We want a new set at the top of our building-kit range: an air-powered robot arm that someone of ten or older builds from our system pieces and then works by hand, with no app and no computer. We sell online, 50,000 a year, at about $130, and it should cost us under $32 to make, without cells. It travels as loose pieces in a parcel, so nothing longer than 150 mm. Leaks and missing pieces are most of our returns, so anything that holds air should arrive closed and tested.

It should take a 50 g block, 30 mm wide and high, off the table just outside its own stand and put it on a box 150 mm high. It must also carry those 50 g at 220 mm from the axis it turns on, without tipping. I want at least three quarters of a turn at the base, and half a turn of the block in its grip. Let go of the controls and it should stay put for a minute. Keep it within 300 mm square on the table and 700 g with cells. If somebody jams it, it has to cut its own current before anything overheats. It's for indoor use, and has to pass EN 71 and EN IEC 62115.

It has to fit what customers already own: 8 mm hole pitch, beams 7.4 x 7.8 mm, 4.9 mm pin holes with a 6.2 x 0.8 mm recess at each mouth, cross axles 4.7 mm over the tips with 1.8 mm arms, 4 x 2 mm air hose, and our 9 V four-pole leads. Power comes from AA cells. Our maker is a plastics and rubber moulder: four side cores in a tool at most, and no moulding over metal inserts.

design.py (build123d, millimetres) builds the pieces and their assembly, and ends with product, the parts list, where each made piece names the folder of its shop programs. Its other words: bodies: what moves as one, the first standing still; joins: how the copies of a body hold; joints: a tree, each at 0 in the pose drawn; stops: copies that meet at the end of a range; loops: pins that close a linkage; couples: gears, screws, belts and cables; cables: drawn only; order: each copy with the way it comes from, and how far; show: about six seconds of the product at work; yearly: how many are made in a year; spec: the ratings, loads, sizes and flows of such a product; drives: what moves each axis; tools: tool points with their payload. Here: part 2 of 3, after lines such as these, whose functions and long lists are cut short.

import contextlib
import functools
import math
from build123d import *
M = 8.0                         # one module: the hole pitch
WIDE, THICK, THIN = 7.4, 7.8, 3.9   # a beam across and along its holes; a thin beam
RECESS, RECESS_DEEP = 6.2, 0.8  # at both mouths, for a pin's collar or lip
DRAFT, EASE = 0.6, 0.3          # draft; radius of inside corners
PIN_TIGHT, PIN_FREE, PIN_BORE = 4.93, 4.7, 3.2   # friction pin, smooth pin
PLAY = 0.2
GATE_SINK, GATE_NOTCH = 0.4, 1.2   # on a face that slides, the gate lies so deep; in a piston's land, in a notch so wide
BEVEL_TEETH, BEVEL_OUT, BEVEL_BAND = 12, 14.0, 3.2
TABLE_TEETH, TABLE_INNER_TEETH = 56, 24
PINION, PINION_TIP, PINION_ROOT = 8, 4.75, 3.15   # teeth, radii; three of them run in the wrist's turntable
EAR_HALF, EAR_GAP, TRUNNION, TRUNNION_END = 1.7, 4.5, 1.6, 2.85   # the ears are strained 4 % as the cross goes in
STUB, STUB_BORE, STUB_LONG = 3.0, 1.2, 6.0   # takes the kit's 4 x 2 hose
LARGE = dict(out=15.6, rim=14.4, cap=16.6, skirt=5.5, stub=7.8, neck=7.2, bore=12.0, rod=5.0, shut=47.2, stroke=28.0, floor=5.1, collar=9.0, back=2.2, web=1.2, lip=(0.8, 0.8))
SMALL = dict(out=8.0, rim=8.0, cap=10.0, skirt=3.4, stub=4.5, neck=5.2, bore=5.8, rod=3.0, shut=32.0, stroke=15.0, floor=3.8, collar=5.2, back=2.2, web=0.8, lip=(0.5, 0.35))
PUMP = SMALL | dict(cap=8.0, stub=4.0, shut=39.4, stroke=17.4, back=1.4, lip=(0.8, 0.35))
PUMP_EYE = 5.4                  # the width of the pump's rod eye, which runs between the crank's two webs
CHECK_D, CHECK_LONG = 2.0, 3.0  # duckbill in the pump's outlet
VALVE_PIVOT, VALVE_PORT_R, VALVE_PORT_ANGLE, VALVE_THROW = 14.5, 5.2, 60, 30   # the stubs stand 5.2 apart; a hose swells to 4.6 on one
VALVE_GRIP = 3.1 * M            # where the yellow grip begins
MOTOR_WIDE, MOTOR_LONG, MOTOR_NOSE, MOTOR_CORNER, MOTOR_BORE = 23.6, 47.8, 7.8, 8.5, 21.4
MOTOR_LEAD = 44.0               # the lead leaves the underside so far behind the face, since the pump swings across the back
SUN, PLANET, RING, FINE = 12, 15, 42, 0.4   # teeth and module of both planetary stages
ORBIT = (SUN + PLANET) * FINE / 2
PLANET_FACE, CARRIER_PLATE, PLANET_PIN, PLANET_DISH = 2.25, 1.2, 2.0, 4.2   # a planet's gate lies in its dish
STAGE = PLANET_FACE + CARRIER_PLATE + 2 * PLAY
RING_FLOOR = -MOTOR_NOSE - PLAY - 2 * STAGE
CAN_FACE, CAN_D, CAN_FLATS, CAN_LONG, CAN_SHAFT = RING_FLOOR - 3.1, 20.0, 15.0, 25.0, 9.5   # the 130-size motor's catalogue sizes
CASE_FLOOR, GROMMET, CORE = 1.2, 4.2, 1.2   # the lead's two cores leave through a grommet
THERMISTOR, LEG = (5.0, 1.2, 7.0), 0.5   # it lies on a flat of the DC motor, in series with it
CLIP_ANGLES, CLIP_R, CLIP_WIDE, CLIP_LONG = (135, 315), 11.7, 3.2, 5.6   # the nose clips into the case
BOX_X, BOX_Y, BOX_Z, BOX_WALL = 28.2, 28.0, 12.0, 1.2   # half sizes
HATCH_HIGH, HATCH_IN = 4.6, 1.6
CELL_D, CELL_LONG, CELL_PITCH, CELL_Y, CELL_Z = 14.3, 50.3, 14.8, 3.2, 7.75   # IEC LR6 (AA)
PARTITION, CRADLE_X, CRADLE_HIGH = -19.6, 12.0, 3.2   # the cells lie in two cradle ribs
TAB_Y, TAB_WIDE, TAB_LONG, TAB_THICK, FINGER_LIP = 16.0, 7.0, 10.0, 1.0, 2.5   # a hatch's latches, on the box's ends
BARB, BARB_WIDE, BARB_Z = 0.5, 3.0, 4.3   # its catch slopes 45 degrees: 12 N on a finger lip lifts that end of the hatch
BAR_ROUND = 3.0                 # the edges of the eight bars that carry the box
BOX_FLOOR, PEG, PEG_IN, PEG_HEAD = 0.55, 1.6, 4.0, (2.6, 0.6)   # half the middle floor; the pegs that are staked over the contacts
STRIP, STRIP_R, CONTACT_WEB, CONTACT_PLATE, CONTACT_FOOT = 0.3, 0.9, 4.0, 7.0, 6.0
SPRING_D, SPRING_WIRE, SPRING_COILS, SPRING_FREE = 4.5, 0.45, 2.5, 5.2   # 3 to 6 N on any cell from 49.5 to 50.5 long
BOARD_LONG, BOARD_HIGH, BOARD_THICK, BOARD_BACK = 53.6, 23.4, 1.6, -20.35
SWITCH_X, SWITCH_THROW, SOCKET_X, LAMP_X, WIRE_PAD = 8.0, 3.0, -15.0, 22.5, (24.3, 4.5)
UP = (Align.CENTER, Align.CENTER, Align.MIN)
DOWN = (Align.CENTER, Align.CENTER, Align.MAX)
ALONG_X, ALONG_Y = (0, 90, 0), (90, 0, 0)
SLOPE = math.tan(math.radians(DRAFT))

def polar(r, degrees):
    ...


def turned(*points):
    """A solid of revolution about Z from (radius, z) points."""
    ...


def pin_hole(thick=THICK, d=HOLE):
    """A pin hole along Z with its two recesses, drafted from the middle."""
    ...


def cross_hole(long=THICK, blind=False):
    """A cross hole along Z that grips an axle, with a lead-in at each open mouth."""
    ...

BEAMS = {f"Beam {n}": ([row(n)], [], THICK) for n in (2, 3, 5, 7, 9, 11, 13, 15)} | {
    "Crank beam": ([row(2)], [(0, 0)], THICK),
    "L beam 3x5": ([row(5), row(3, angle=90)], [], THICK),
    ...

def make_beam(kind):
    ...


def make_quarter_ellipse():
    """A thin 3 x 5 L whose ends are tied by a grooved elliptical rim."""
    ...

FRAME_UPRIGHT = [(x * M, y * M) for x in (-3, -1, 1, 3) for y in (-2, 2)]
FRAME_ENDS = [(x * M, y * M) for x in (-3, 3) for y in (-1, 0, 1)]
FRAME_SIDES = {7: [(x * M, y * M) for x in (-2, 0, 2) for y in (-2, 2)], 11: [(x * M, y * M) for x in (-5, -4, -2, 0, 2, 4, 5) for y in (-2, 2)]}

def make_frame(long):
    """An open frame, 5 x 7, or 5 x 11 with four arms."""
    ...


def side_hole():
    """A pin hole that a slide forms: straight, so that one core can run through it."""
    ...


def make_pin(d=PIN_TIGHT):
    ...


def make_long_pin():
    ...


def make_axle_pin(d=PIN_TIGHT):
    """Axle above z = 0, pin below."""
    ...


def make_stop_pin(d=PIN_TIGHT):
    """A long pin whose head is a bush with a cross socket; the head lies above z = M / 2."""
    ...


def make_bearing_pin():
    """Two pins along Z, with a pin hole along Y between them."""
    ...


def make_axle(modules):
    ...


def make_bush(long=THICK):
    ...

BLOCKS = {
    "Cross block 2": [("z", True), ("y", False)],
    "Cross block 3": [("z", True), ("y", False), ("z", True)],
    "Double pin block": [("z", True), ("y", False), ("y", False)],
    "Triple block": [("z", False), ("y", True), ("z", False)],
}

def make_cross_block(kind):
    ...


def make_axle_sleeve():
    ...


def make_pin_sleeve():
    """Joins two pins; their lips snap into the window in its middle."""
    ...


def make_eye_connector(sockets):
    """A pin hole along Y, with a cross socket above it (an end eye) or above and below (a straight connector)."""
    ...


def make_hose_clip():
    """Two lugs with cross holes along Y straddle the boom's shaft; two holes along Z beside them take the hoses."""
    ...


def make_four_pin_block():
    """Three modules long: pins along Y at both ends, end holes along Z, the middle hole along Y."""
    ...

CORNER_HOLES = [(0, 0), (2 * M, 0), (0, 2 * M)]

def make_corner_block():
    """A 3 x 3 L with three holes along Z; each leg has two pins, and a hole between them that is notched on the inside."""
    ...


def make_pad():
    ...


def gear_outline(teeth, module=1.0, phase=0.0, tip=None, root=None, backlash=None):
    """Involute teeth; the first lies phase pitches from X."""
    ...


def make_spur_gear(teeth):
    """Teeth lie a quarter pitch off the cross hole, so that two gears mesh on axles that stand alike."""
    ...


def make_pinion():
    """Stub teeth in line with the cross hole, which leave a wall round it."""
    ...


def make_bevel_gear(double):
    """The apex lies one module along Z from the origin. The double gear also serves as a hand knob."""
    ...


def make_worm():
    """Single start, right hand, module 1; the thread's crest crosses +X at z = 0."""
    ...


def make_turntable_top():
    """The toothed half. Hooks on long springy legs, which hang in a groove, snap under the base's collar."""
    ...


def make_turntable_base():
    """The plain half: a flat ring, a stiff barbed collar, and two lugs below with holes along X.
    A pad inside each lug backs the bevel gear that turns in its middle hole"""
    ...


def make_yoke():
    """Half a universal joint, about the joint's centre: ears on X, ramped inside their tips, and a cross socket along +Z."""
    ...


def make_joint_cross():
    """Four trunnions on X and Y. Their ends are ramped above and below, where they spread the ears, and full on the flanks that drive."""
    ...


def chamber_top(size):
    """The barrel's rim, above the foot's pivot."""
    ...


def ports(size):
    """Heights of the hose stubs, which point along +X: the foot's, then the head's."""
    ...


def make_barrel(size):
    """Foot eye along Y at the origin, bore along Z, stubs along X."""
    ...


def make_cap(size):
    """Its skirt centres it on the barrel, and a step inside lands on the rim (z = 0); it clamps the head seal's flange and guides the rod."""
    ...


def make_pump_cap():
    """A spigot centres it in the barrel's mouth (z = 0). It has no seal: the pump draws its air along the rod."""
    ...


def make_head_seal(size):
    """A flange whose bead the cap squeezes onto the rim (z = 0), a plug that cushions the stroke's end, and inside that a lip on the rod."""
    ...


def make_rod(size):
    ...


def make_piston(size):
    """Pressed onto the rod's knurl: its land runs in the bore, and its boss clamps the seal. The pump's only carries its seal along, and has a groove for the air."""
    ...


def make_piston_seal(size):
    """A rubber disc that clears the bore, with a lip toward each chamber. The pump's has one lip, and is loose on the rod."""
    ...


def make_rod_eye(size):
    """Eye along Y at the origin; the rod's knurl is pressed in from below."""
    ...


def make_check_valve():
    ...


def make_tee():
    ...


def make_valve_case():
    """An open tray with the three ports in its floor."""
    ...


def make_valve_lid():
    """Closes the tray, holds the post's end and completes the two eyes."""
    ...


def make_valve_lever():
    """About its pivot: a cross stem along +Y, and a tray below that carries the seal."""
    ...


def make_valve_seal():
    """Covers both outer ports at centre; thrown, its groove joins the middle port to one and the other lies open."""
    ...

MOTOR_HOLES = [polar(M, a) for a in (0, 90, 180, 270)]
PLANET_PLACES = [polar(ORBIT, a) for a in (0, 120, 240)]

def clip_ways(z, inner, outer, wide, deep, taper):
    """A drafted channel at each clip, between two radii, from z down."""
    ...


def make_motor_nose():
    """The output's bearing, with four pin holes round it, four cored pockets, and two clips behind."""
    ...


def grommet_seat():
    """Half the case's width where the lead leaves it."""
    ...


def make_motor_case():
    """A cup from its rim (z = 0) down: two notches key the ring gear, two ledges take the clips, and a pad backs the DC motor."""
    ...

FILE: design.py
def make_grommet():
    """Sits in the case's wall, from z = 0 up, and grips both cores."""
    r, flange, barb = GROMMET / 2, 0.5, 0.8
    with BuildPart() as grommet:
        add(turned((0, -flange), (r + 0.5, -flange), (r + 0.5, 0), (r, 0), (r, CASE_FLOOR), (r + 0.4, CASE_FLOOR), (r - 0.1, CASE_FLOOR + barb), (0, CASE_FLOOR + barb)))
        with BuildSketch():
            SlotOverall(2 * CORE, CORE - 0.1)
        extrude(amount=M, both=True, mode=Mode.SUBTRACT)
    return grommet.part


def make_ring_gear():
    """A cup with inner teeth for both stages, from its rim (z = 0) down; its floor seats the DC motor, whose flats lie between two lugs."""
    floor, low = RING_FLOOR + MOTOR_NOSE, CAN_FACE + MOTOR_NOSE
    out, lug = MOTOR_BORE / 2 - 0.15, 2.8
    with BuildPart() as ring:
        add(turned((2.97, low - lug), (out + (low - lug) * SLOPE, low - lug), (out, 0), (2.97, 0)))
        with Locations((0, 0, low)):
            Box(2 * MOTOR_BORE, CAN_FLATS + PLAY, M, align=DOWN, mode=Mode.SUBTRACT)
            with GridLocations(2 * M + 2, 1, 2, 1):
                Box(M, 2 * MOTOR_BORE, M, align=DOWN, mode=Mode.SUBTRACT)
        with PolarLocations(MOTOR_BORE / 2, 2, 45):
            Box(1.4, 2.1, 1.95, align=DOWN)
        add(clip_ways(0, CLIP_R - 1.5, CLIP_R, 2 * CLIP_WIDE, -low, -DRAFT), mode=Mode.SUBTRACT)
        extrude(gear_outline(RING, FINE, tip=(RING / 2 + 1.15) * FINE, root=(RING / 2 - 0.65) * FINE, backlash=-0.06), amount=floor, mode=Mode.SUBTRACT)
    return ring.part


def make_planet():
    with BuildPart() as gear:
        extrude(gear_outline(PLANET, FINE), amount=PLANET_FACE)
        Cylinder(PLANET_PIN / 2 + PLAY / 2, M, mode=Mode.SUBTRACT)
        Cylinder(PLANET_DISH / 2, GATE_SINK, align=UP, mode=Mode.SUBTRACT)
    return gear.part


def make_sun_gear():
    """Pressed onto the DC motor's knurled 2 mm shaft."""
    with BuildPart() as gear:
        extrude(gear_outline(SUN, FINE), amount=PLANET_FACE)
        Cylinder(0.96, M, mode=Mode.SUBTRACT)
    return gear.part


def make_carrier(output):
    """A plate on z = 0 with three planet pins below; above it the next stage's sun, or the output's cross socket."""
    with BuildPart() as carrier:
        Cylinder(ORBIT + 1.8, CARRIER_PLATE, align=UP)
        with Locations(PLANET_PLACES):
            Cylinder(PLANET_PIN / 2, PLANET_FACE + PLAY, align=DOWN)
        if output:
            high = CARRIER_PLATE + PLAY + THICK
            add(turned((0, 0.1), (WIDE / 2, 0.1), (WIDE / 2 - high * SLOPE, high), (0, high)))
            with Locations((0, 0, high - THICK / 2)):
                add(cross_hole(blind=True), mode=Mode.SUBTRACT)
        else:
            extrude(gear_outline(SUN, FINE), amount=CARRIER_PLATE + PLAY + PLANET_FACE)
            Cylinder(1.1, 2 * M, mode=Mode.SUBTRACT)
    return carrier.part


def make_motor_can():
    """A 130-size DC motor from its face down."""
    with BuildPart() as can:
        Cylinder(CAN_D / 2, CAN_LONG, align=DOWN)
        Box(CAN_D, CAN_FLATS, 60, mode=Mode.INTERSECT)
        Cylinder(5, CAN_LONG + 2, align=DOWN)
        Cylinder(3, 1.6, align=UP)
        with Locations((0, 0, -24)):
            Cylinder(1.05, 30, align=UP, mode=Mode.SUBTRACT)
    return can.part


def make_thermistor():
    """Lies on the DC motor's -Y flat, about the motor's back. One leg is soldered to a terminal there; the other meets a core of the lead."""
    wide, thick, long = THERMISTOR
    flat = -CAN_FLATS / 2
    with BuildPart() as thermistor:
        with Locations((0, flat, 0.5)):
            Box(wide, thick, long, align=(Align.CENTER, Align.MAX, Align.MIN))
        for x, drop in ((wide / 2 - LEG, 0), (CORE / 2, LEG)):
            with Locations((x, flat - (thick + LEG) / 2, -drop - LEG)):
                Box(LEG, LEG, 2, align=(Align.CENTER, Align.MIN, Align.MIN))
                Box(LEG, 2.4, LEG, align=(Align.CENTER, Align.MIN, Align.MIN))
    return thermistor.part


def make_motor_rotor():
    with BuildPart() as shaft:
        with Locations((0, 0, -23.9)):
            Cylinder(1, 23.9 + CAN_SHAFT, align=UP)
    return shaft.part


# ================================================================ battery box, about its centre; the switch faces -Y
CELL_ROWS = [CELL_Y + k * CELL_PITCH for k in (-1, 0, 1)]
BOX_POSTS = [(x * M, y * M) for x in (-5, 5) for y in (-3, 3)]
BOX_IN_X, BOX_IN_Y = BOX_X - BOX_WALL, BOX_Y - BOX_WALL


def panel_holes():
    """For the slider, the plug and the lamp."""
    with BuildSketch() as holes:
        with Locations((SWITCH_X, 0)):
            Rectangle(5 + 2 * SWITCH_THROW, 4.4)
        with Locations((SOCKET_X, 0)):
            Rectangle(12.4, 6.4)
        with Locations((LAMP_X, 0)):
            Circle(1.2)
    return holes.sketch


def bar_edges():
    """What is taken off the outside of the box's corner posts, so that each stands as two round-edged bars on a web."""
    inner = 3 * M - THICK / 2
    with BuildPart() as cut:
        with BuildSketch(Plane.YZ.offset(BOX_X)):
            with Locations((inner + BOX_WALL, 0)):
                Rectangle(2 * M, 4 * M, align=(Align.MIN, Align.CENTER))
            with Locations((3 * M - THICK / 2, M), (3 * M - THICK / 2, -M)):
                RectangleRounded(2 * THICK + 0.1, M + 0.1, BAR_ROUND, mode=Mode.SUBTRACT)
        extrude(amount=3 * M)
        mirror(about=Plane.XZ)
        mirror(about=Plane.YZ)
    return cut.part


def make_box_shell(staked=True):
    """A frame, open above and below: cell bay with a floor and cradles in the middle, board bay in front, pin lugs, bars and barbs at both ends."""
    head, high = PEG_HEAD if staked else (PEG, PEG_HEAD[1] * (PEG_HEAD[0] / PEG) ** 2)
    foot, bar = BOX_FLOOR + STRIP, 5 * M + THICK / 2 - BOX_IN_X
    with BuildPart() as barb:
        with BuildSketch(Plane.XZ):
            Polygon((BOX_X - 0.2, BARB_Z - BARB - 0.2), (BOX_X + BARB, BARB_Z), (BOX_X + BARB, BARB_Z + 0.3), (BOX_X - 0.2, BARB_Z + 1.9), align=None)
        extrude(amount=BARB_WIDE / 2, both=True)
    with BuildPart() as shell:
        with BuildSketch():
            Rectangle(2 * BOX_X, 2 * BOX_Y)
            with GridLocations(2 * BOX_IN_X + bar, 6 * M, 2, 2):
                Rectangle(bar, THICK)
            Rectangle(2 * BOX_IN_X, 2 * BOX_IN_Y, mode=Mode.SUBTRACT)
        extrude(amount=BOX_Z, taper=DRAFT)
        with BuildSketch(Plane.XY.offset(BOX_Z)):
            with GridLocations(2 * BOX_X + 7.4, 6 * M - 1.6, 2, 2):
                Rectangle(5.0, 3.6)
        extrude(amount=BOX_WALL - M, taper=DRAFT, mode=Mode.SUBTRACT)
        with Locations([Pos(0, y) * Rot(0, 0, turn) for y in (-TAB_Y, TAB_Y) for turn in (0, 180)]):
            add(barb.part)
        with BuildSketch():
            with Locations((0, PARTITION)):
                Rectangle(2 * BOX_IN_X - 9, BOX_WALL + 0.2)
            with Locations([(x * (BOX_IN_X - 0.3), BOARD_BACK - BOARD_THICK - 0.7) for x in (-1, 1)]):
                Rectangle(2.4, BOX_WALL + 0.1)
        extrude(amount=BOX_Z - 2, taper=DRAFT)
        with Locations([(x * (BOX_IN_X - PEG_IN), CELL_Y + y * CELL_PITCH / 2) for x in (-1, 1) for y in (-1, 1)]):
            Cylinder(PEG / 2, foot, align=UP)
            with Locations((0, 0, foot)):
                Cylinder(head / 2, high, align=UP)
        with BuildSketch():
            with Locations((0, (PARTITION + BOX_Y - 0.6) / 2)):
                Rectangle(2 * BOX_X - 1, BOX_Y - 0.6 - PARTITION)
            with Locations((0, BOX_IN_Y - 1.6)):
                Circle(1.0, mode=Mode.SUBTRACT)
        extrude(amount=BOX_FLOOR)
        for x in (-CRADLE_X, CRADLE_X):
            with BuildSketch(Plane.YZ.offset(x)):
                with Locations((PARTITION, 0)):
                    Rectangle(CELL_ROWS[-1] + CELL_D / 2 - 0.7 - PARTITION, CRADLE_HIGH, align=(Align.MIN, Align.MIN))
                with Locations([(y, CELL_Z) for y in CELL_ROWS]):
                    Circle(CELL_D / 2 + PLAY, mode=Mode.SUBTRACT)
            extrude(amount=BOX_WALL / 2, both=True)
        with BuildSketch():
            with Locations((BOX_X + 3.6, 0), (-BOX_X - 3.6, 0)):
                Rectangle(THICK + 0.4, 2 * M + WIDE)
            with GridLocations(2 * BOX_X + 0.8, M, 2, 3):
                Rectangle(1.0, RECESS, mode=Mode.SUBTRACT)
        extrude(amount=WIDE / 2, taper=DRAFT)
        mirror(about=Plane.XY)
        add(bar_edges(), mode=Mode.SUBTRACT)
        with Locations([(x * 4 * M, y * M, 0) for x in (-1, 1) for y in (-1, 0, 1)] + [(x, y, M) for x, y in BOX_POSTS]):
            add(side_hole(), rotation=ALONG_X, mode=Mode.SUBTRACT)
        with BuildSketch(Plane.XY.offset(BOX_Z)):
            with GridLocations(10 * M - THICK + 2 * RECESS_DEEP - 1.1, 6 * M, 2, 2):
                Rectangle(1.2, RECESS + 0.1)
        extrude(amount=M - RECESS / 2 - BOX_Z, taper=DRAFT, mode=Mode.SUBTRACT)
        for x, y in BOX_POSTS:
            with Locations((x, y, -M)):
                add(side_hole(), rotation=ALONG_Y, mode=Mode.SUBTRACT)
            with Locations((x, y - math.copysign(THICK / 2, y), RECESS / 2 - M)):
                Box(RECESS, 2 * RECESS_DEEP, M, align=DOWN, mode=Mode.SUBTRACT)
        extrude(Plane.XZ.offset(BOX_IN_Y - 0.2) * panel_holes(), amount=2, mode=Mode.SUBTRACT)
    return shell.part


def make_hatch():
    """A shallow lid on z = 0, with two posts over the board. Each end has a finger lip, and two looped tabs that snap over the shell's barbs."""
    lean = math.degrees(math.atan(HATCH_IN / HATCH_HIGH))
    inner, catch = BOX_X + 0.05, BARB_Z - BARB - BOX_Z
    with BuildPart() as tab:
        with BuildSketch(Plane.XY.offset(0.1)):
            with Locations((inner + TAB_THICK / 2, 0)):
                Rectangle(TAB_THICK + 0.2, TAB_WIDE)
        extrude(amount=-TAB_LONG - 0.1, taper=DRAFT)
        with Locations((inner, 0, catch)):
            Box(M, BARB_WIDE + 0.3, 2.8, align=UP, mode=Mode.SUBTRACT)
    with BuildPart() as hatch:
        with BuildSketch():
            Rectangle(2 * BOX_X - 0.2, 2 * BOX_Y - 0.2)
        extrude(amount=HATCH_HIGH, taper=lean)
        with BuildSketch():
            RectangleRounded(2 * (BOX_X + FINGER_LIP), 2 * TAB_Y + TAB_WIDE + 0.4, 1.0)
        extrude(amount=BOX_WALL, taper=DRAFT)
        with BuildSketch():
            Rectangle(2 * BOX_IN_X - 0.2, 2 * BOX_IN_Y - 0.2)
        extrude(amount=HATCH_HIGH - BOX_WALL, taper=lean / 2, mode=Mode.SUBTRACT)
        with Locations((0, BOARD_BACK - BOARD_THICK / 2, BOARD_HIGH / 2 - BOX_Z + 0.1)):
            with GridLocations(3 * M, 1, 2, 1):
                Cone(0.9, 1.0, HATCH_HIGH - 0.5, align=UP)
        with Locations([Pos(0, y) * Rot(0, 0, turn) for y in (-TAB_Y, TAB_Y) for turn in (0, 180)]):
            add(tab.part)
    return hatch.part


def make_cell():
    r = CELL_D / 2
    return turned((0, 0), (r - 0.4, 0), (r, 0.5), (r, 48.6), (r - 0.4, 49.1), (2.55, 49.1), (2.55, CELL_LONG), (0, CELL_LONG))


PLATE_Z, PLATE_REACH = CELL_Z - BOX_FLOOR, (CELL_PITCH + CONTACT_PLATE) / 2
SPRING_FITTED = 2 * (BOX_IN_X - STRIP) - CELL_LONG


def make_contact(cells):
    """A foot on z = 0, a web against the end wall (x = 0), and a plate along Y for one cell or two."""
    mid = STRIP / 2
    with BuildPart() as contact:
        with BuildSketch(Plane.XZ):
            with BuildLine():
                FilletPolyline((CONTACT_FOOT, mid), (mid, mid), (mid, PLATE_Z + CONTACT_PLATE / 2), radius=STRIP_R + mid)
            trace(line_width=STRIP)
        extrude(amount=CONTACT_WEB / 2, both=True)
        with Locations((mid, 0, PLATE_Z)):
            Box(STRIP, cells * PLATE_REACH, CONTACT_PLATE, align=(Align.CENTER, Align.CENTER if cells == 2 else Align.MIN, Align.CENTER))
        with Locations((PEG_IN, 0)):
            Cylinder(PEG / 2 + 0.05, 2, mode=Mode.SUBTRACT)
    return contact.part


def make_cell_spring():
    with BuildPart() as spring:
        Cylinder(SPRING_D / 2, SPRING_FITTED, align=UP)
        Cylinder(SPRING_D / 2 - SPRING_WIRE, SPRING_FITTED, align=UP, mode=Mode.SUBTRACT)
    return spring.part


def make_board():
    with BuildPart() as board:
        Box(BOARD_LONG, BOARD_HIGH, BOARD_THICK, align=UP)
    return board.part


SWITCH_HIGH, SOCKET_HIGH = 2.6, 4.5
BOARD_FACE = BOARD_BACK - BOARD_THICK


def make_switch_body():
    with BuildPart() as body:
        Box(13, 6, SWITCH_HIGH, align=UP)
        with Locations((0, 0, 1)):
            Box(2 + 2 * SWITCH_THROW, 2.1, M, align=UP, mode=Mode.SUBTRACT)
    return body.part


def make_switch_stem():
    with BuildPart() as stem:
        with Locations((0, 0, 1.05)):
            Box(2, 2, 3.5, align=UP)
    return stem.part


def make_slider():
    """On the board's face (z = 0): a foot pressed onto the switch's stem, a plate over the slot, and an eye as its handle."""
    wall = BOX_Y + BOARD_FACE + PLAY
    with BuildPart() as slider:
        with Locations((0, 0, SWITCH_HIGH + PLAY)):
            Box(5, 4, wall - SWITCH_HIGH, align=UP)
        with Locations((0, 0, wall)):
            Box(3 * M - 2, 5.6, 1.2, align=UP)
        with BuildSketch(Plane.XZ):
            with Locations((0, wall + 5.2)):
                Circle(WIDE / 2)
                Rectangle(WIDE, 4.5, align=(Align.CENTER, Align.MAX))
        extrude(amount=THICK / 2, both=True, taper=DRAFT)
        with Locations((0, 0, wall + 5.2)):
            add(pin_hole(), rotation=ALONG_Y, mode=Mode.SUBTRACT)
        Box(1.92, 1.92, wall - 1, align=UP, mode=Mode.SUBTRACT)
    return slider.part


def make_socket():
    with BuildPart() as socket:
        Box(14, 8, SOCKET_HIGH, align=UP)
        with Locations((0, 0, 1)):
            Box(11.96, 5.96, M, align=UP, mode=Mode.SUBTRACT)
    return socket.part


def make_plug():
    """The motor lead's stacking plug, on the board's face (z = 0)."""
    wall = BOX_Y + BOARD_FACE + 0.1
    with BuildPart() as plug:
        with Locations((0, 0, 1.1)):
            Box(12, 6, wall, align=UP)
        with Locations((0, 0, wall)):
            Box(2 * M - PLAY, 2 * M - PLAY, 6.4, align=UP)
            with GridLocations(M, M, 2, 2):
                Cylinder(2.4, 8.2, align=UP)
    return plug.part


# ================================================================ the catalogue: shape, material, and where it takes or is a pin or an axle
ABS, POM, NBR = "ABS", "acetal (POM)", "rubber NBR"
X, Y, Z = (1, 0, 0), (0, 1, 0), (0, 0, 1)
COLOURS = {"red": "#c4200f", "black": "#141414", "grey": "#b4b7b9", "dark grey": "#63666a", "blue": "#1660c4", "yellow": "#f2cd1b", "tan": "#d5c08e", "orange": "#f47b20", "white": "#ecebe4"}


def faces(kind, axis, places, long=M):
    """Standard faces: "hole" takes a "pin", "socket" takes an "axle"."""
    return [(kind, (*place, 0)[:3], axis, long) for place in places]


def along(kind, *stretches):
    return [(kind, (0, 0, (low + high) / 2 * M), Z, (high - low) * M) for low, high in stretches]


def beam_faces(legs, crosses, thick):
    return [f for leg in legs for h in leg for f in faces("socket" if any(math.dist(h, c) < 0.1 for c in crosses) else "hole", Z, [h], thick)]


def frame_faces(long):
    return faces("hole", Z, FRAME_UPRIGHT) + faces("hole", Y, FRAME_SIDES[long]) + faces("hole", X, FRAME_ENDS)


def shape(make, *sizes, material=ABS, has=(), bought=None):
    return dict(make=functools.cache(functools.partial(make, *sizes)), material=material, has=has, bought=bought)


KEYED = along("socket", (-0.5, 0.5))
DC_MOTOR, SLIDE_SWITCH = "DC motor 130 size, 9 V 3 W, 8100 rpm, knurled shaft", "slide switch DP3T, centre off, 12 V 1 A"
SHAPES = {
    **{kind: shape(make_beam, kind, has=beam_faces(*BEAMS[kind])) for kind in BEAMS},
    "Quarter ellipse": shape(make_quarter_ellipse, has=beam_faces(*BEAMS["Quarter ellipse"])),
    "Frame 5x7": shape(make_frame, 7, has=frame_faces(7)),
    "Frame 5x11": shape(make_frame, 11, has=frame_faces(11)),
    "Pin": shape(make_pin, material=POM, has=along("pin", (-1, 1))),
    "Smooth pin": shape(make_pin, PIN_FREE, material=POM, has=along("pin", (-1, 1))),
    "Long pin": shape(make_long_pin, material=POM, has=along("pin", (-1.5, 1.5))),
    "Axle pin": shape(make_axle_pin, material=POM, has=along("pin", (-1, 0)) + along("axle", (0, 1))),
    "Smooth axle pin": shape(make_axle_pin, PIN_FREE, material=POM, has=along("pin", (-1, 0)) + along("axle", (0, 1))),
    "Stop pin": shape(make_stop_pin, material=POM, has=along("pin", (-1.5, 0.5)) + along("socket", (0.5, 1.5))),
    "Smooth stop pin": shape(make_stop_pin, PIN_FREE, material=POM, has=along("pin", (-1.5, 0.5)) + along("socket", (0.5, 1.5))),
    "Bearing pin": shape(make_bearing_pin, material=POM, has=along("pin", (-1.5, -0.5), (0.5, 1.5))),
    **{f"Axle {n}": shape(make_axle, n, material=POM, has=along("axle", (-n / 2, n / 2))) for n in range(2, 10)},
    "Bush": shape(make_bush, has=KEYED),
    "Half bush": shape(make_bush, THIN, has=along("socket", (-0.25, 0.25))),
    **{kind: shape(make_cross_block, kind, has=[f for k, (axis, keyed) in enumerate(holes) for f in faces("socket" if keyed else "hole", Z if axis == "z" else Y, [(k * M, 0)])]) for kind, holes in BLOCKS.items()},
    "Axle sleeve": shape(make_axle_sleeve, has=along("socket", (-1, 1))),
    "Pin sleeve": shape(make_pin_sleeve, has=along("hole", (-1, 1))),
    "End eye": shape(make_eye_connector, 1, has=along("socket", (0.5, 1.5)) + faces("hole", Y, [(0, 0)])),
    "Straight connector": shape(make_eye_connector, 2, has=along("socket", (0.5, 1.5), (-1.5, -0.5)) + faces("hole", Y, [(0, 0)])),
    "Hose clip": shape(make_hose_clip, has=faces("socket", Y, [(0, 0)], 2 * M)),
    "Four pin block": shape(make_four_pin_block, material=POM, has=faces("hole", Z, [(-M, 0), (M, 0)]) + faces("pin", Y, [(x, y) for x in (-M, M) for y in (-M, M)])),
    "Corner block": shape(make_corner_block, material=POM, has=faces("hole", Z, CORNER_HOLES) + faces("hole", Y, [(M, 0)]) + faces("hole", X, [(0, M)]) + faces("pin", Y, [(0, -M), (2 * M, -M)]) + faces("pin", X, [(-M, 0), (-M, 2 * M)])),
    "Pad": shape(make_pad, material="rubber EPDM", has=KEYED),
    "Gear 8": shape(make_pinion, material="PA6", has=KEYED),
    "Gear 16": shape(make_spur_gear, 16, material=POM, has=KEYED),
    "Gear 24": shape(make_spur_gear, 24, material=POM, has=KEYED),
    "Double bevel gear": shape(make_bevel_gear, True, material=POM, has=KEYED),
    "Bevel gear": shape(make_bevel_gear, False, material=POM, has=along("socket", (0, 0.5))),
    "Worm": shape(make_worm, material="PA6", has=along("socket", (-1, 1))),
    "Turntable top": shape(make_turntable_top, material=POM, has=faces("hole", Y, [(k * M, y * M, M) for k in (-1, 0, 1) for y in (-2, 2)])),
    "Turntable base": shape(make_turntable_base, has=faces("hole", X, [(x * M, k * M, -M) for k in (-1, 0, 1) for x in (-2, 2)])),
    "Yoke": shape(make_yoke, material=POM, has=along("socket", (0.65, 1.4))),
    "Joint cross": shape(make_joint_cross, material="PA6"),
    **{f"{name} {piece}": shape(make, size, material=material, has=faces("hole", Y, [(0, 0)]) if make in (make_barrel, make_rod_eye) else ())
       for name, size in (("Large", LARGE), ("Small", SMALL), ("Pump", PUMP))
       for piece, make, material in (("barrel", make_barrel, ABS), ("piston", make_piston, POM), ("piston seal", make_piston_seal, NBR), ("piston rod", make_rod, "stainless steel 304"), ("rod eye", make_rod_eye, "PA6" if size is PUMP else POM))},
    **{f"{name} {piece}": shape(make, size, material=material)
       for name, size in (("Large", LARGE), ("Small", SMALL))
       for piece, make, material in (("cap", make_cap, ABS), ("head seal", make_head_seal, NBR))},
    "Pump cap": shape(make_pump_cap),
    "Check valve": shape(make_check_valve, material="silicone", bought="duckbill check valve 2 mm"),
    "Tee": shape(make_tee, material=POM),
    "Valve case": shape(make_valve_case),
    "Valve lid": shape(make_valve_lid),
    "Valve lever": shape(make_valve_lever, material=POM, has=faces("axle", Y, [(0, VALVE_GRIP - VALVE_PIVOT + M / 2)])),
    "Valve seal": shape(make_valve_seal, material=NBR),
    "Motor nose": shape(make_motor_nose, has=faces("hole", Z, MOTOR_HOLES)),
    "Motor case": shape(make_motor_case),
    "Grommet": shape(make_grommet, material=NBR),
    "Ring gear": shape(make_ring_gear, material=POM),
    "Planet gear": shape(make_planet, material="PA6"),
    "Sun gear": shape(make_sun_gear, material=POM),
    "First carrier": shape(make_carrier, False, material=POM),
    "Output carrier": shape(make_carrier, True, material=POM, has=along("socket", (0.2, 1.15))),
    "Motor can": shape(make_motor_can, material="steel DC01", bought=DC_MOTOR),
    "Thermistor": shape(make_thermistor, material="PA6", bought="PTC thermistor 16 V, holds 0.35 A, trips at 0.7 A"),
    "Motor rotor": shape(make_motor_rotor, material="steel C45", bought=DC_MOTOR),
    "Box shell": shape(make_box_shell, has=faces("hole", X, [(x * 4 * M, y * M, 0) for x in (-1, 1) for y in (-1, 0, 1)] + [(x * M, y * M, M) for x in (-5, 5) for y in (-3, 3)]) + faces("hole", Y, [(x * M, y * M, -M) for x in (-5, 5) for y in (-3, 3)])),
    "Hatch": shape(make_hatch),
    "Cell": shape(make_cell, material=None, bought="CELL AA"),
    "Bridge contact": shape(make_contact, 2, material="phosphor bronze"),
    "End contact": shape(make_contact, 1, material="phosphor bronze"),
    "Cell spring": shape(make_cell_spring, material="spring steel"),
    "Switch board": shape(make_board, material="FR4"),
    "Switch body": shape(make_switch_body, material="PA6", bought=SLIDE_SWITCH),
    "Switch stem": shape(make_switch_stem, material="PA6", bought=SLIDE_SWITCH),
    "Slider": shape(make_slider),
    "Socket": shape(make_socket, material="PA6", bought="4-pole board socket 9 V 1 A"),
    "Motor plug": shape(make_plug, material=ABS, bought="4-pole stacking plug on a 210 mm lead, 9 V 1 A"),
}

BOOM_RISE, FOREARM_LEAN, WRIST_LEAN, GRIPPER_TURN, JAW_SPLAY, CRANK_ANGLE = 14.8, 11.8, 3.0, -13.0, 28.0, 90
FLOOR_LEVEL, CROSS_LEVEL, BAR_LEVEL, STAND = 0.5, 1.5, 2.5, 16
BOX_LEVEL, LOW_FRAME, DRIVE_LEVEL, TOP_FRAME = 4.5, 7.5, 9.5, 13.5
TABLE, FOOT = TOP_FRAME + 1, TOP_FRAME + 2      # the base gear; the column's lowest holes
COLUMN, SHOULDER, RAM_FOOT = 2, FOOT + 14, FOOT + 7
BOOM, FOREARM = 18, 19
SHOULDER_EYE, ELBOW_FOOT, ELBOW_EYE = (-3, 0, -2), (-8, 0, -2), (4, 0, -2)   # on the boom, the boom, the forearm
OFFSET, DROP = 2, 2.09          # a shaft runs so far beside its link; the second joint of a pair lies so far from the hinge
WORM_Y, MOTOR_Y, CRANK_Y, PUMP_X, PUMP_FOOT = 4, 1, -2, -3, 4
VALVE_HINGE, VALVE_TILT = (-3, 12.5), 2 * math.degrees(math.asin(0.25))
JAW_PIVOT, JAW_RAM = -5, 4
WRIST_PITCH, WRIST_ROLL = (-71, 10), 18   # from the forearm's line, and to each side, until the hand meets the forearm

WAYS = {"x": (1, 0, 0), "y": (0, 1, 0), "z": (0, 0, 1), "-x": (-1, 0, 0), "-y": (0, -1, 0), "-z": (0, 0, -1)}


def way(direction):
    return Vector(WAYS[direction] if isinstance(direction, str) else direction).normalized()


class Frame:
    """A link's own coordinates, in modules, and the body that its pieces belong to."""

    def __init__(self, body, place):
        self.body, self.place = body, place

    def point(self, at):
        return (self.place * Pos(Vector(at) * M)).position

    def direction(self, direction):
        return (self.place * Pos(way(direction))).position - self.place.position

    def local(self, point):
        return (self.place.inverse() * Pos(point)).position / M

    def sub(self, at=(0, 0, 0), axis="z", run=None, body=None):
        """A frame at that point with its Z on axis and its X on run."""
        axis = way(axis)
        run = way(run) if run is not None else Vector(Y if abs(axis.X) > 0.9 else X)
        return Frame(body or self.body, self.place * Plane(Vector(at) * M, x_dir=run - axis * run.dot(axis), z_dir=axis).location)

    def tilted(self, body, at, degrees):
        return Frame(body, self.place * Pos(Vector(at) * M) * Rot(0, degrees, 0))

    def of(self, body):
        return Frame(body, self.place)

    def put(self, piece, colour, at, axis="z", run=None, come=None, travel=None):
        """Adds a copy, and the step that brings it in from the direction come."""
        name = f"{piece} {colour}" if colour else piece
        pieces.setdefault(name, (piece, colour))
        places.setdefault(name, []).append(self.sub(at, axis, run).place)
        copy = f"{name}-{len(places[name])}"
        bodies.setdefault(self.body, []).append(copy)
        self.step([copy], come, travel)
        return copy

    def step(self, what, come, travel=None):
        step = {"put": what}
        if isinstance(come, list):
            step["path"] = [list(self.direction(d) * modules * M) for d, modules in come]
        elif come is not None:
            step |= {"from": list(self.direction(come)), "travel": (travel or 16) * M}
        steps[-1].append(step)

    @contextlib.contextmanager
    def group(self, name, come=None, travel=None):
        """What is put inside is built aside first, then brought in as one."""
        steps.append([])
        yield
        built = steps.pop()
        steps[-1].append({"group": name, "steps": built})
        self.step(["@" + name], come, travel)

    def hinge(self, name, moves, at, axis, **more):
        joints.append(dict(name=name, type="hinge", on=self.body, moves=moves, at=list(self.point(at)), axis=list(self.direction(axis)), **more))

    def loop(self, other, at, axis):
        loops.append(dict(between=[self.body, other], at=list(self.point(at)), axis=list(self.direction(axis))))


pieces, places, bodies, steps = {}, {}, {"frame": []}, [[]]
joins, joints, loops, couples, stops, named = [], [], [], [], [], {}

base = Frame("frame", Pos(0, 0, (THICK - M) / 2))
column = base.of("column")
boom = base.tilted("boom", (COLUMN, 0, SHOULDER), BOOM_RISE)                    # the elbow lies along -X
forearm = boom.tilted("forearm", (-BOOM, 0, 0), FOREARM_LEAN - BOOM_RISE)      # the wrist lies along -Z
wrist = forearm.tilted("wrist", (0, 0, -FOREARM), WRIST_LEAN - FOREARM_LEAN)
hanger = wrist.of("hanger")
gripper = Frame("gripper", wrist.place * Rot(0, 0, GRIPPER_TURN))
BOTH = (-1, 1)
RAISED = {"worm": 0, "shoulder stroke": 15, "elbow stroke": 2, "wrist": -27, "wrist roll": 0, "gripper turn": 0}


def but(joint):
    return {name: value for name, value in RAISED.items() if name != joint}


def x_(side):
    return (side, 0, 0)


def y_(side):
    return (0, side, 0)


# ---------------------------------------------------------------- the shaft that turns the gripper
# Its corners, from the bevel gear to the gripper, and the body between each two.
CORNERS = [base.point((0, 0, TOP_FRAME)), base.point((0, 0, FOOT + 2)), base.point((COLUMN + OFFSET, 0, FOOT + 6)), base.point((COLUMN + OFFSET, 0, SHOULDER - DROP)),
           boom.point((0, 0, 0)), forearm.point((0, 0, 0)), forearm.point((-OFFSET, 0, -DROP)), forearm.point((-OFFSET, 0, DROP - FOREARM)), wrist.point((0, 0, 0)), wrist.point((0, 0, -1))]
SHAFTS = ["riser", "diagonal shaft", "column shaft", "shoulder link", "boom shaft", "elbow link", "forearm shaft", "wrist link", "sun shaft"]
HEADINGS = [(b - a).normalized() for a, b in zip(CORNERS, CORNERS[1:])]
LENGTHS = [(b - a).length / M for a, b in zip(CORNERS, CORNERS[1:])]
PINION_TURNS = TABLE_INNER_TEETH / PINION     # of each pinion on the gripper, for one turn of the gripper
EARS = [gripper.direction((*polar(1, 1.5 * 360 / PINION + PINION_TURNS * GRIPPER_TURN), 0))]   # each yoke's ears lie square to those of the next
for heading in HEADINGS[-2::-1]:
    EARS.insert(0, heading.cross(EARS[0]).normalized())
shaft = [Frame(body, Plane(start, x_dir=ears, z_dir=heading).location) for body, start, ears, heading in zip(SHAFTS, CORNERS, EARS, HEADINGS)]


def universal_joint(k, come, travel=4):
    """The joint between shaft k and shaft k + 1; come is +1 or -1 along one of the two, as (shaft, sense)."""
    before, after = shaft[k], shaft[k + 1]
    spider = Frame(f"cross {k + 1}", Plane(CORNERS[k + 1], x_dir=EARS[k], z_dir=EARS[k].cross(EARS[k + 1])).location)
    with shaft[come[0]].group(f"universal joint {k + 1}", (0, 0, come[1]), travel):
        middle = spider.put("Joint cross", "", (0, 0, 0))
        joins.append([middle, before.put("Yoke", "", (0, 0, LENGTHS[k]), "-z", "x", come="-z"), "snap"])
        joins.append([middle, after.put("Yoke", "", (0, 0, 0), "z", "x", come="z"), "snap"])
    first, second = (after, before) if k in (3, 5, 7) else (before, after)
    at = first.local(CORNERS[k + 1])
    first.hinge(f"cross {k + 1}", spider.body, at, "x")
    if k in (2, 4, 6):
        spider.hinge(second.body, second.body, (0, 0, 0), "y")
    else:
        for ear in BOTH:
            second.loop(spider.body, second.local(CORNERS[k + 1]) + Vector(ear * TRUNNION_END / M, 0, 0), "x")


def joint_pair(k):
    """Two joints on a 2 M axle, pushed onto the end of shaft k + 1."""
    universal_joint(k, (k + 1, -1))
    shaft[k].put("Axle 2", "black", (0, 0, LENGTHS[k] / 2), come="-z", travel=3)
    universal_joint(k - 1, (k, -1))

# ---------------------------------------------------------------- pneumatic units
def cylinder(name, kind, size, on, foot, to, eye, port_side, come, hung=False):
    """A cylinder or the pump between a pivot on one link and a pivot on another; port_side is the way its stubs point.
    A hung one lies a module off its pivots on that side, on pins in two connectors, and its stubs point along the pivots."""
    start, end = on.point(foot), to.point(eye)
    span = (end - start).length
    out = span - size["shut"]
    heading = (end - start).normalized()
    line = Frame(f"{name} barrel", Plane(start, x_dir=port_side - heading * port_side.dot(heading), z_dir=heading).location)
    barrel = line.sub((1, 0, 0), "z", "y") if hung else line
    rod, top, colour = barrel.of(f"{name} rod"), chamber_top(size) / M, "blue" if size is PUMP else "yellow"
    with on.group(f"{name} unit", come):
        tube = barrel.put(f"{kind} barrel", colour, (0, 0, 0))
        with rod.group(f"{name} piston", "z"):
            low = (0, 0, (size["floor"] + out) / M)
            steel = rod.put(f"{kind} piston rod", "", low)
            rod.put(f"{kind} piston seal", "", low, come="-z")
            piston = rod.put(f"{kind} piston", "", low, come="-z")
        if size is not PUMP:
            barrel.put(f"{kind} head seal", "", (0, 0, top), come="z")
        cap = barrel.put(f"{kind} cap", "", (0, 0, top), come="z")
        joins.extend([[steel, piston, "press"], [cap, tube, "glue" if size is LARGE else "weld"], [rod.put(f"{kind} rod eye", "", (0, 0, span / M), come="z"), steel, "press"]])
        if size is PUMP:
            joins.append([barrel.put("Check valve", "", ((size["stub"] + STUB_LONG - CHECK_LONG) / M, 0, ports(size)[0] / M), "x", come="x"), tube, "press"])
        for half, z in ((line, 0), (line.of(rod.body), span / M)) if hung else ():
            half.put("Long pin", "grey", (0, 0, z), "x", come="-x")
            half.put("Straight connector", "grey", (0, 0, z), "y", "z", come="-x")
            for side in BOTH:
                half.put("Axle 2", "black", (0, side * 1.5, z), "y", "z", y_(side))
    line.of(to.body).hinge(f"{name} swivel", rod.body, (0, 0, span / M), "y")
    joints.append(dict(name=f"{name} stroke", type="slide", on=rod.body, moves=barrel.body, at=list(barrel.point((0, 0, top))), axis=list(-heading), range=[-out, size["stroke"] - out]))
    if size is LARGE:
        joints[-1]["after"] = but(f"{name} stroke")
    line.loop(on.body, (0, 0, 0), "y")
    named[name] = dict(frame=barrel, size=size, by=[tube, steel])


def valve(name, place):
    """place: the valve's own frame, with its lever along +Y and its stubs along +Z."""
    lever, pivot = place.of(f"{name} lever"), (0, VALVE_PIVOT / M, 0)
    case = place.put("Valve case", "", (0, 0, 0))
    with lever.group(f"{name} spool", "-z"):
        stem = lever.put("Valve lever", "", pivot)
        seal = lever.put("Valve seal", "", pivot, come="z")
    joins.append([place.put("Valve lid", "", (0, 0, 0), come="-z"), case, "glue"])
    lever.put("Axle sleeve", "yellow", (0, VALVE_GRIP / M + 1, 0), "y", come="y")
    place.hinge(f"{name} valve", lever.body, pivot, "z", range=[-VALVE_THROW, VALVE_THROW], holds_by=[seal, case])
    stops.extend(dict(joint=f"{name} valve", at=end, between=[stem, case]) for end in (-VALVE_THROW, VALVE_THROW))
    named[f"{name} valve"] = place


def turntable(below, above):
    lower = below.put("Turntable base", "", (0, 0, 0))
    upper = above.put("Turntable top", "", (0, 0, 0), come="z")
    joins.append([upper, lower, "snap"])
    return upper


# ---------------------------------------------------------------- motor and battery box
def motor(place):
    """Two planetary stages of 4.5:1 in one ring gear."""
    def level(mm):
        return 0, 0, mm / M

    rotor, plates = place.of("motor rotor"), [RING_FLOOR + PLAY + PLANET_FACE + PLAY + k * STAGE for k in (0, 1)]
    with place.group("gearbox"):
        ring = place.put("Ring gear", "", level(-MOTOR_NOSE))
        with place.group("DC motor", "-z"):
            can, spindle = place.put("Motor can", "", level(CAN_FACE)), rotor.put("Motor rotor", "", level(CAN_FACE))
            steps[-1][:] = [{"put": [can, spindle]}]
            joins.append([place.put("Thermistor", "", level(CAN_FACE - CAN_LONG), come="-y"), can, "solder"])
        sun = rotor.put("Sun gear", "", level(RING_FLOOR + PLAY), come="z")
        joins.extend([[can, ring, "press"], [sun, spindle, "press"]])
        named["motor"] = dict(frame=place, by=[can, spindle])
        place.hinge("motor rotor", rotor.body, level(CAN_FACE), "z")
        for stage, (body, driver, plate) in enumerate(zip(("first carrier", "motor shaft"), ("motor rotor", "first carrier"), plates)):
            carrier, planets = place.of(body), []
            for k, (x, y) in enumerate(PLANET_PLACES):
                name, at = f"planet {3 * stage + k + 1}", (x / M, y / M, (plate - PLAY - PLANET_FACE) / M)
                planets.append(place.of(name).put("Planet gear", "", at, "z", (x, y, 0), come="z"))
                carrier.hinge(name, name, at, "z")
                couples.append(dict(follows=name, drive=body, ratio=-RING / PLANET, between=[planets[-1], ring], planet=True))
            couples.append(dict(follows=driver, drive=body, ratio=1 + RING / SUN, between=[sun, planets[0]], planet=True))
            sun = carrier.put(("First carrier", "Output carrier")[stage], "", level(plate), come="z")
            place.hinge(body, body, level(plate), "z")
    with place.group("motor case", "-z"):
        case = place.put("Motor case", "", level(-MOTOR_NOSE))
        joins.append([place.put("Grommet", "", (0, -grommet_seat() / M, -MOTOR_LEAD / M), "y", "x", come="-y"), case, "snap"])
    joins.append([place.put("Motor nose", "", level(-THICK / 2), come="z"), case, "snap"])


def battery_box(box):
    def mm(*at):
        return Vector(at) / M

    shell = box.put("Box shell", "", (0, 0, 0))
    face = box.sub(mm(0, BOARD_FACE, 0), "-y", "x")
    with box.group("switch board", "z"):
        board = box.put("Switch board", "", mm(0, BOARD_BACK, 0), "-y", "x")
        socket = face.put("Socket", "", mm(SOCKET_X, 0, 0), come="z")
        switch = face.put("Switch body", "", mm(SWITCH_X, 0, 0), come="z")
        stem = face.of("switch").put("Switch stem", "", mm(SWITCH_X, 0, 0))
        steps[-1][-2]["put"] += steps[-1].pop()["put"]
    joins.extend([[socket, board, "solder"], [switch, board, "solder"]])
    joins.append([face.of("switch").put("Slider", "", mm(SWITCH_X, 0, 0), come="z"), stem, "press"])
    joins.append([face.put("Motor plug", "", mm(SOCKET_X, 0, 0), come="z"), socket, "press"])
    joints.append(dict(name="switch", type="slide", on="frame", moves="switch", at=list(face.point(mm(SWITCH_X, 0, 2))), axis=X, range=[-SWITCH_THROW, SWITCH_THROW]))
    for layer in BOTH:              # three cells a layer, all six in series
        up = (0, 0, layer)
        seat = BOX_IN_X - STRIP
        cells = [(y, (-1) ** k) for k, y in enumerate(CELL_ROWS)]      # each row, and the end at which its plus pole lies
        for side in BOTH:
            for kind, end in (("Bridge contact", layer * side), ("End contact", -layer * side)):
                rows = CELL_ROWS[1::end] if kind == "Bridge contact" else [CELL_ROWS[1 + end]]
                with box.group(f"contact {layer} {side} {end}", up):
                    contact = box.put(kind, "", mm(side * BOX_IN_X, CELL_Y + end * CELL_PITCH / 2, layer * BOX_FLOOR), up, x_(-side))
                    for y, plus in cells:
                        if y in rows and plus != side:
                            joins.append([box.put("Cell spring", "", mm(side * seat, y, layer * CELL_Z), x_(-side), come=x_(-side)), contact, "solder"])
                joins.append([shell, contact, "stake"])
        for y, plus in cells:
            box.put("Cell", "", mm(plus * (seat - CELL_LONG), y, layer * CELL_Z), x_(plus), come=up)
        joins.append([box.put("Hatch", "", mm(0, 0, layer * BOX_Z), up, x_(layer), up), shell, "snap"])
    named["box"] = box


# ---------------------------------------------------------------- body
def wall_pins(side, layer, *holes):
    """Short pins along X between a layer and the next one out."""
    for y, z in holes:
        base.put("Pin", "black", (side * (layer + 0.5), y, z), "x", come=x_(side))


def upper_deck():
    base.put("Frame 5x11", "", (0, 0, TOP_FRAME))
    with base.group("base turntable", "z"):
        named["base gear"] = turntable(base.sub((0, 0, TABLE)), column.sub((0, 0, TABLE)))
    for side in BOTH:
        for y in BOTH:
            base.put("Stop pin", "red", (side * 3, y, TOP_FRAME), x_(side), come=x_(side))
        base.put("Pin", "black", (side * 3, -2, TOP_FRAME - 0.5), come="-z")      # each front corner stands on a block, which an axle keys to the wall
        base.put("Cross block 2", "red", (side * 3, -1, TOP_FRAME - 1), "x", "-y", come="-z")
    spin = math.degrees(math.atan2(EARS[0].Y, EARS[0].X)) + 180 / BEVEL_TEETH
    knob = named["knob"] = base.sub((0, 0, TOP_FRAME), "-x", (0, -polar(1, spin)[1], polar(1, spin)[0]), "gripper knob")
    named["knob gear"] = knob.put("Double bevel gear", "", (0, 0, 1), come=(knob.place.inverse() * Pos(knob.place.position - Vector(Z))).position)
    knob.put("Axle 5", "grey", (0, 0, 3), come="z")
    for x in (-4, 4):
        base.put("Pin", "black", (x, -2.5, TOP_FRAME), "y", come="-y")
    base.put("Smooth pin", "tan", (0, -2.5, TOP_FRAME), "y", come="-y")
    base.put("Beam 9", "red", (-4, -3, TOP_FRAME), "y", "x", come="-y")


def hand_knob(on, start):
    """A yellow sleeve and a gear as the grip, outward along +Z from start."""
    on.put("Axle sleeve", "yellow", (0, 0, start + 1), come="z")
    on.put("Axle 2", "black", (0, 0, start + 2), come="z")
    on.put("Double bevel gear", "", (0, 0, start + 2.5), come="z")


def valve_bank():
    """Three valves on two axles; blue links on the right and a red one on the left hold them tilted."""
    y, z = VALVE_HINGE
    c, s = polar(1, VALVE_TILT)
    across, low = Vector(0, -s, -c), Vector(0, y - 2 * s, z - 2 * c)
    link = low - Vector(0, y, z - 2)
    base.put("Axle 3", "grey", (0, y, z), "x")
    for name, side in (("elbow", 0), ("shoulder", -1), ("gripper", 1)):
        if side:
            base.put("Axle sleeve", "red", (side * 1.5, y, z), "x", come=x_(side))
            base.put("Axle 4", "black", (side * 3.5, y, z), "x", come=x_(side))
        with base.group(f"{name} valve", x_(side or -1)):
            valve(name, base.sub(Vector(3 * side, y, z) + across, "x", -across))
    base.put("Axle 9", "grey", low, "x", link, come="x")
    for x in (3.75, 4.25):
        base.put("Thin beam 2", "blue", (x, y, z - 2), "x", link, come="x")
    base.put("Axle pin", "red", (4.5, y, z - 2), "-x", link, come="x")
    base.put("Half bush", "red", (-3.75, low.Y, low.Z), "x", link, come="-x")      # the left link is single, and the crank sweeps past inside it
    base.put("Thin beam 2", "red", (-4.25, y, z - 2), "x", link, come="-x")
    base.put("Axle 2", "red", (-5, y, z - 2), "x", link, come="-x")
    base.put("Bush", "red", (4, y, z), "x", come="x")
    base.put("Crank beam", "", (-4, y, z), "x", "y", come="-x")
    wall_pins(-1, 4, (y + 1, z))


def worm_drive():
    """Hangs on the back of the upper frame."""
    worm = base.sub((0, WORM_Y, TABLE), "-x", "-y", "worm")
    base.put("Beam 7", "red", (-3, 3, TOP_FRAME), "y", "x")
    for side in BOTH:
        for x in (1, 3):
            base.put("Long pin", "blue", (side * x, 4, TOP_FRAME), "-y", come="y")
        base.put("Beam 2", "red", (side * 2, 4, TOP_FRAME), "y", x_(side), come="y")
        base.put("Triple block", "red", (side * 2 - 1, 5, TOP_FRAME), "y", "x", come="y")
        base.put("Axle 2", "blue", (side * 2, 5, TABLE - 0.5), come="z")
    with base.group("worm shaft", "z"):
        worm.put("Axle 8", "grey", (0, 0, 1.5))
        named["worm"] = worm.put("Worm", "", (0, 0, 0), come="-z")
        for side in BOTH:
            worm.put("Half bush", "grey", (0, 0, side * 1.25), come=(0, 0, side))
            base.put("Cross block 2", "red", (-side * 2, 5, TABLE), "z", "-y", come=x_(-side))
        worm.put("Bush", "red", (0, 0, 3), come="z")
        base.put("Bearing pin", "", (-4, WORM_Y, TABLE), "y", "z", come="-x")
        hand_knob(worm, 4.5)
    base.put("Double pin block", "red", (-4, 3, TOP_FRAME - 1), "x", "z", come="-y")
    base.hinge("worm", "worm", (0, WORM_Y, TABLE), "-x", after=but("worm"))


def side_wall(side):
    """The red layer five modules out."""
    come = x_(side)
    base.put("Beam 7", "red", (side * 5, -3, DRIVE_LEVEL), "x", "y", come)
    base.put("L beam 3x5", "red", (side * 5, *VALVE_HINGE), "-x", "y", come)


def body():
    top = TOP_FRAME - 1
    crank = base.sub((0, CRANK_Y, DRIVE_LEVEL), "x", (0, *polar(1, CRANK_ANGLE)), "crank")
    drive = base.sub((0, MOTOR_Y, DRIVE_LEVEL), "x", "y", "motor shaft")
    base.put("Frame 5x11", "", (0, 0, LOW_FRAME))
    base.put("Axle pin", "blue", (-1, CRANK_Y, LOW_FRAME + 0.5), come="z")
    base.put("End eye", "red", (-1, CRANK_Y, DRIVE_LEVEL), "-z", "y", come="z")
    base.put("Axle pin", "blue", (0, 2.5, LOW_FRAME), "y", come="y")
    base.put("Double pin block", "red", (0, 3, LOW_FRAME), "y", "z", come="y")
    for x in (-5, -4):
        base.put("Pin", "black", (x, -2.5, LOW_FRAME), "y", come="-y")
        base.put("Axle pin", "blue", (-x, -2.5, LOW_FRAME), "-y", come="-y")
    base.put("Beam 3", "red", (-5, -3, LOW_FRAME), "y", "x", come="-y")
    for y in (-2.75, -3.25):
        base.put("Thin beam 2", "blue", (4, y, LOW_FRAME), "y", "x", come="-y")

    # the right side
    for y, beam in ((0, "Beam 7"), (MOTOR_Y, "Beam 3")):
        base.put("Long pin", "blue", (4, y, LOW_FRAME), "-x", come="x")
        base.put(beam, "red", (4, y, LOW_FRAME), "x", "z", come="x")
    base.put("Long pin", "blue", (4, 0, DRIVE_LEVEL), "x", come="x")
    wall_pins(1, 4, (0, top))
    side_wall(1)
    base.put("Pin", "black", (4.5, -1, DRIVE_LEVEL), "x", come="-x")
    base.put("L beam 2x4", "red", (4, -1, DRIVE_LEVEL), "x", "z", come=[("-x", 2), ("z", 8)])
    base.put("Axle 3", "grey", (4, -1, top), "x", come="x")
    base.put("Long pin", "blue", (4, 2, DRIVE_LEVEL), "x", come="-x")
    base.put("Beam 5", "red", (4, 2, DRIVE_LEVEL - 1), "x", "z", come="-x")
    from_behind = [("-x", 2), ("y", 4)]
    base.put("Pin", "black", (4.5, 3, DRIVE_LEVEL), "x", come=from_behind)
    base.put("Beam 3", "red", (4, 3, DRIVE_LEVEL), "x", "z", come=from_behind)
    wall_pins(1, 4, *[(y, z) for y in (2, 3) for z in (top - 2, top - 1)])
    base.put("Beam 3", "red", (5, 2, top - 2), "x", "z", come="x")
    with base.group("motor", "-x"):
        motor(base.sub((3.5 - (M - THICK) / 2 / M, MOTOR_Y, DRIVE_LEVEL), "x", "y"))
    with base.group("riser bearing", "-x"):
        base.put("Straight connector", "grey", (0, 0, top - 1), "x", "y")
        base.put("Axle 4", "black", (2.5, 0, top - 1), "x", come="x")
        base.put("Axle 4", "black", (-2.5, 0, top - 1), "x", come="-x")
    base.put("Pin", "black", (3.5, 0, TOP_FRAME), "x", come="-x")
    with base.group("upper deck", "-x"):
        upper_deck()
    with base.group("valve bank", "-x"):
        valve_bank()
    named["tees"] = [base.sub((PUMP_X, 3.75, 12.3), "-x", "y"), base.sub((3, 1.8, 12.1), "z", "y")]
    for tee in named["tees"]:
        tee.put("Tee", "", (0, 0, 0), come="x")

    # the compressor; its crank has a web and a bearing on each side of the pump, the outer bearing in the wall that holds the pump's foot
    gap, web = (PUMP_EYE + PLAY) / 2 / M, THIN / M
    crank.put("Axle 9", "grey", (0, 0, PUMP_X + gap + 4.5), come="z")
    drive.put("Axle 4", "grey", (0, 0, 4.5), come="z")
    crank.put("Half bush", "grey", (0, 0, -1.75), come="-z")
    crank.put("Thin beam 2", "blue", (0, 0, PUMP_X + gap + web / 2), come="-z")
    crank.put("Axle 2", "black", (1, 0, PUMP_X - gap - web + 1), come="-z")
    base.hinge("crank", "crank", (0, CRANK_Y, DRIVE_LEVEL), "x")
    cylinder("pump", "Pump", PUMP, base, (PUMP_X, PUMP_FOOT, DRIVE_LEVEL), crank, (1, 0, PUMP_X), Vector(Z), "-x")
    crank.put("Thin beam 2", "blue", (0, 0, PUMP_X - gap - web / 2), come="-z")
    crank.put("Axle 2", "black", (0, 0, PUMP_X - gap - 1), come="-z")

    # the left side
    base.put("Axle 3", "grey", (PUMP_X, PUMP_FOOT, DRIVE_LEVEL), "x", come="-x")
    base.put("Bush", "grey", (PUMP_X + 1, PUMP_FOOT, DRIVE_LEVEL), "x", come=[("x", 1.5), ("y", 4)])
    for x in (-3.75, -4.25):
        base.put("Thin beam 3", "red", (x, 2, DRIVE_LEVEL), "x", "y", come="-x")
    base.put("Axle pin", "blue", (-4.5, 2, DRIVE_LEVEL), "x", come="-x")
    for y in (0, 1):
        base.put("Long pin", "blue", (-4, y, LOW_FRAME), "x", come="-x")
    base.put("Beam 7", "red", (-4, 0, LOW_FRAME), "x", "z", come="-x")
    base.put("L beam 3x5", "red", (-4, 1, top - 1), "x", "-z", come="-x")      # keeps the wall square
    base.put("Axle 3", "grey", (-4, -1, top), "x", come="-x")
    base.put("Crank beam", "red", (-4, -1, top), "x", "-z", come="-x")
    wall_pins(-1, 4, (0, top), (0, DRIVE_LEVEL), (1, DRIVE_LEVEL), (1, top - 1))
    for y, z in ((3, DRIVE_LEVEL), (3, top - 1), (-1, top - 1)):
        base.put("Long pin", "blue", (-5, y, z), "x", come="-x")
    side_wall(-1)
    for x in (-5, -6):
        base.put("Beam 3", "red", (x, -1, top - 1), "x", "y", come="-x")
    wall_pins(-1, 6, (0, top - 1), (1, top - 1))
    base.put("Beam 3", "black", (-7, -1, top - 1), "x", "y", come="-x")
    hand_knob(named["knob"], 4.5)
    base.hinge("gripper knob", "gripper knob", (-3, 0, TOP_FRAME), "-x")

    # the back
    for x in (-4, -2, 2, 4):
        base.put("Pin", "black", (x, 2.5, TOP_FRAME), "y", come="y")
    with base.group("worm drive", "y"):
        worm_drive()
    base.put("Double pin block", "red", (4, 3, top), "x", "z", come="y")
    for side in BOTH:               # each rear corner of the deck is pinned to an upright of its wall
        base.put("Axle pin", "blue", (side * 4.5, 3, top), x_(-side), come=x_(side))
        base.put("Beam 3", "red", (side * 5, 3, top - 2), "x", "z", come=x_(side))
    base.put("Axle pin", "blue", (5.5, 2, top), "x", come="x")
    base.put("Cross block 2", "red", (6, 2, top), "x", "y", come="x")
    couples.append(dict(follows="base", drive="worm", ratio=-1 / TABLE_TEETH, between=[named["base gear"], named["worm"]]))
    base.hinge("base", "column", (0, 0, TABLE), "z")

    # the riser, with its bevel gear and upper bearing
    riser = shaft[0]
    with base.group("riser", "z"):
        riser.put("Axle 6", "black", (0, 0, 0.55))
        bevel = riser.put("Bevel gear", "", (0, 0, 1), "-z", "x", come="z")
        riser.put("Half bush", "grey", (0, 0, 1.25), come="z")
        column.put("Cross block 3", "black", (-1, 0, FOOT), "y", "x", come="z")
    base.hinge("riser", "riser", (0, 0, top - 1), "z")
    couples.append(dict(follows="gripper knob", drive="riser", ratio=-1, between=[named["knob gear"], bevel]))

    box_mount()
    couples.append(dict(follows="motor shaft", drive="crank", ratio=-1, between=[drive.put("Gear 24", "", (0, 0, 6), come="z"), crank.put("Gear 24", "", (0, 0, 6), come="z")]))


def box_mount():
    """Grey ties and two red bent beams hold the box under the body; four black L beams, each on two pins of the stand, carry it.
    To change the cells, the box is pulled off these pins by hand."""
    with base.group("battery box", "-z"):
        battery_box(base.sub((0, 0, BOX_LEVEL)))
        for side in BOTH:
            for y in BOTH:
                inward = [(y_(-y), 2), (x_(side), 6)]
                if side < 0:
                    base.put("Pin", "black", (-5, y * 2.5, BOX_LEVEL - 1), "y", come=inward)
                base.put("L beam 3x5", "black", (side * 5, y * 2, CROSS_LEVEL), y_(side), x_(-side), come=inward if side < 0 else "x")
                if side > 0:
                    base.put("Stop pin", "black", (5, y * 3, BOX_LEVEL - 1), y_(y), come=y_(y))
                    base.put("Axle 2", "black", (5, y * 4.5, BOX_LEVEL - 1), "y", come=y_(y))
            wall_pins(side, 4, (0, BOX_LEVEL), (1, BOX_LEVEL))
    for side in BOTH:
        for y in (0, 1):
            base.put("Beam 5", "dark grey", (side * 5, y, BOX_LEVEL - 1), "x", "z", come=x_(side))
    wall_pins(1, 5, (-3, BOX_LEVEL + 1), (3, BOX_LEVEL + 1))
    base.put("Beam 7", "dark grey", (6, -3, BOX_LEVEL + 1), "x", "y", come="x")
    wall_pins(-1, 5, (-3, DRIVE_LEVEL), (-3, DRIVE_LEVEL + 2), (3, DRIVE_LEVEL + 1))
    for y in BOTH:
        base.put("Axle pin", "blue", (-5.5, y * 3, BOX_LEVEL + 1), "-x", come="-x")
        base.put("Bent beam", "red", (-6, y * 3, BOX_LEVEL + 1), x_(y), "z", come="-x")
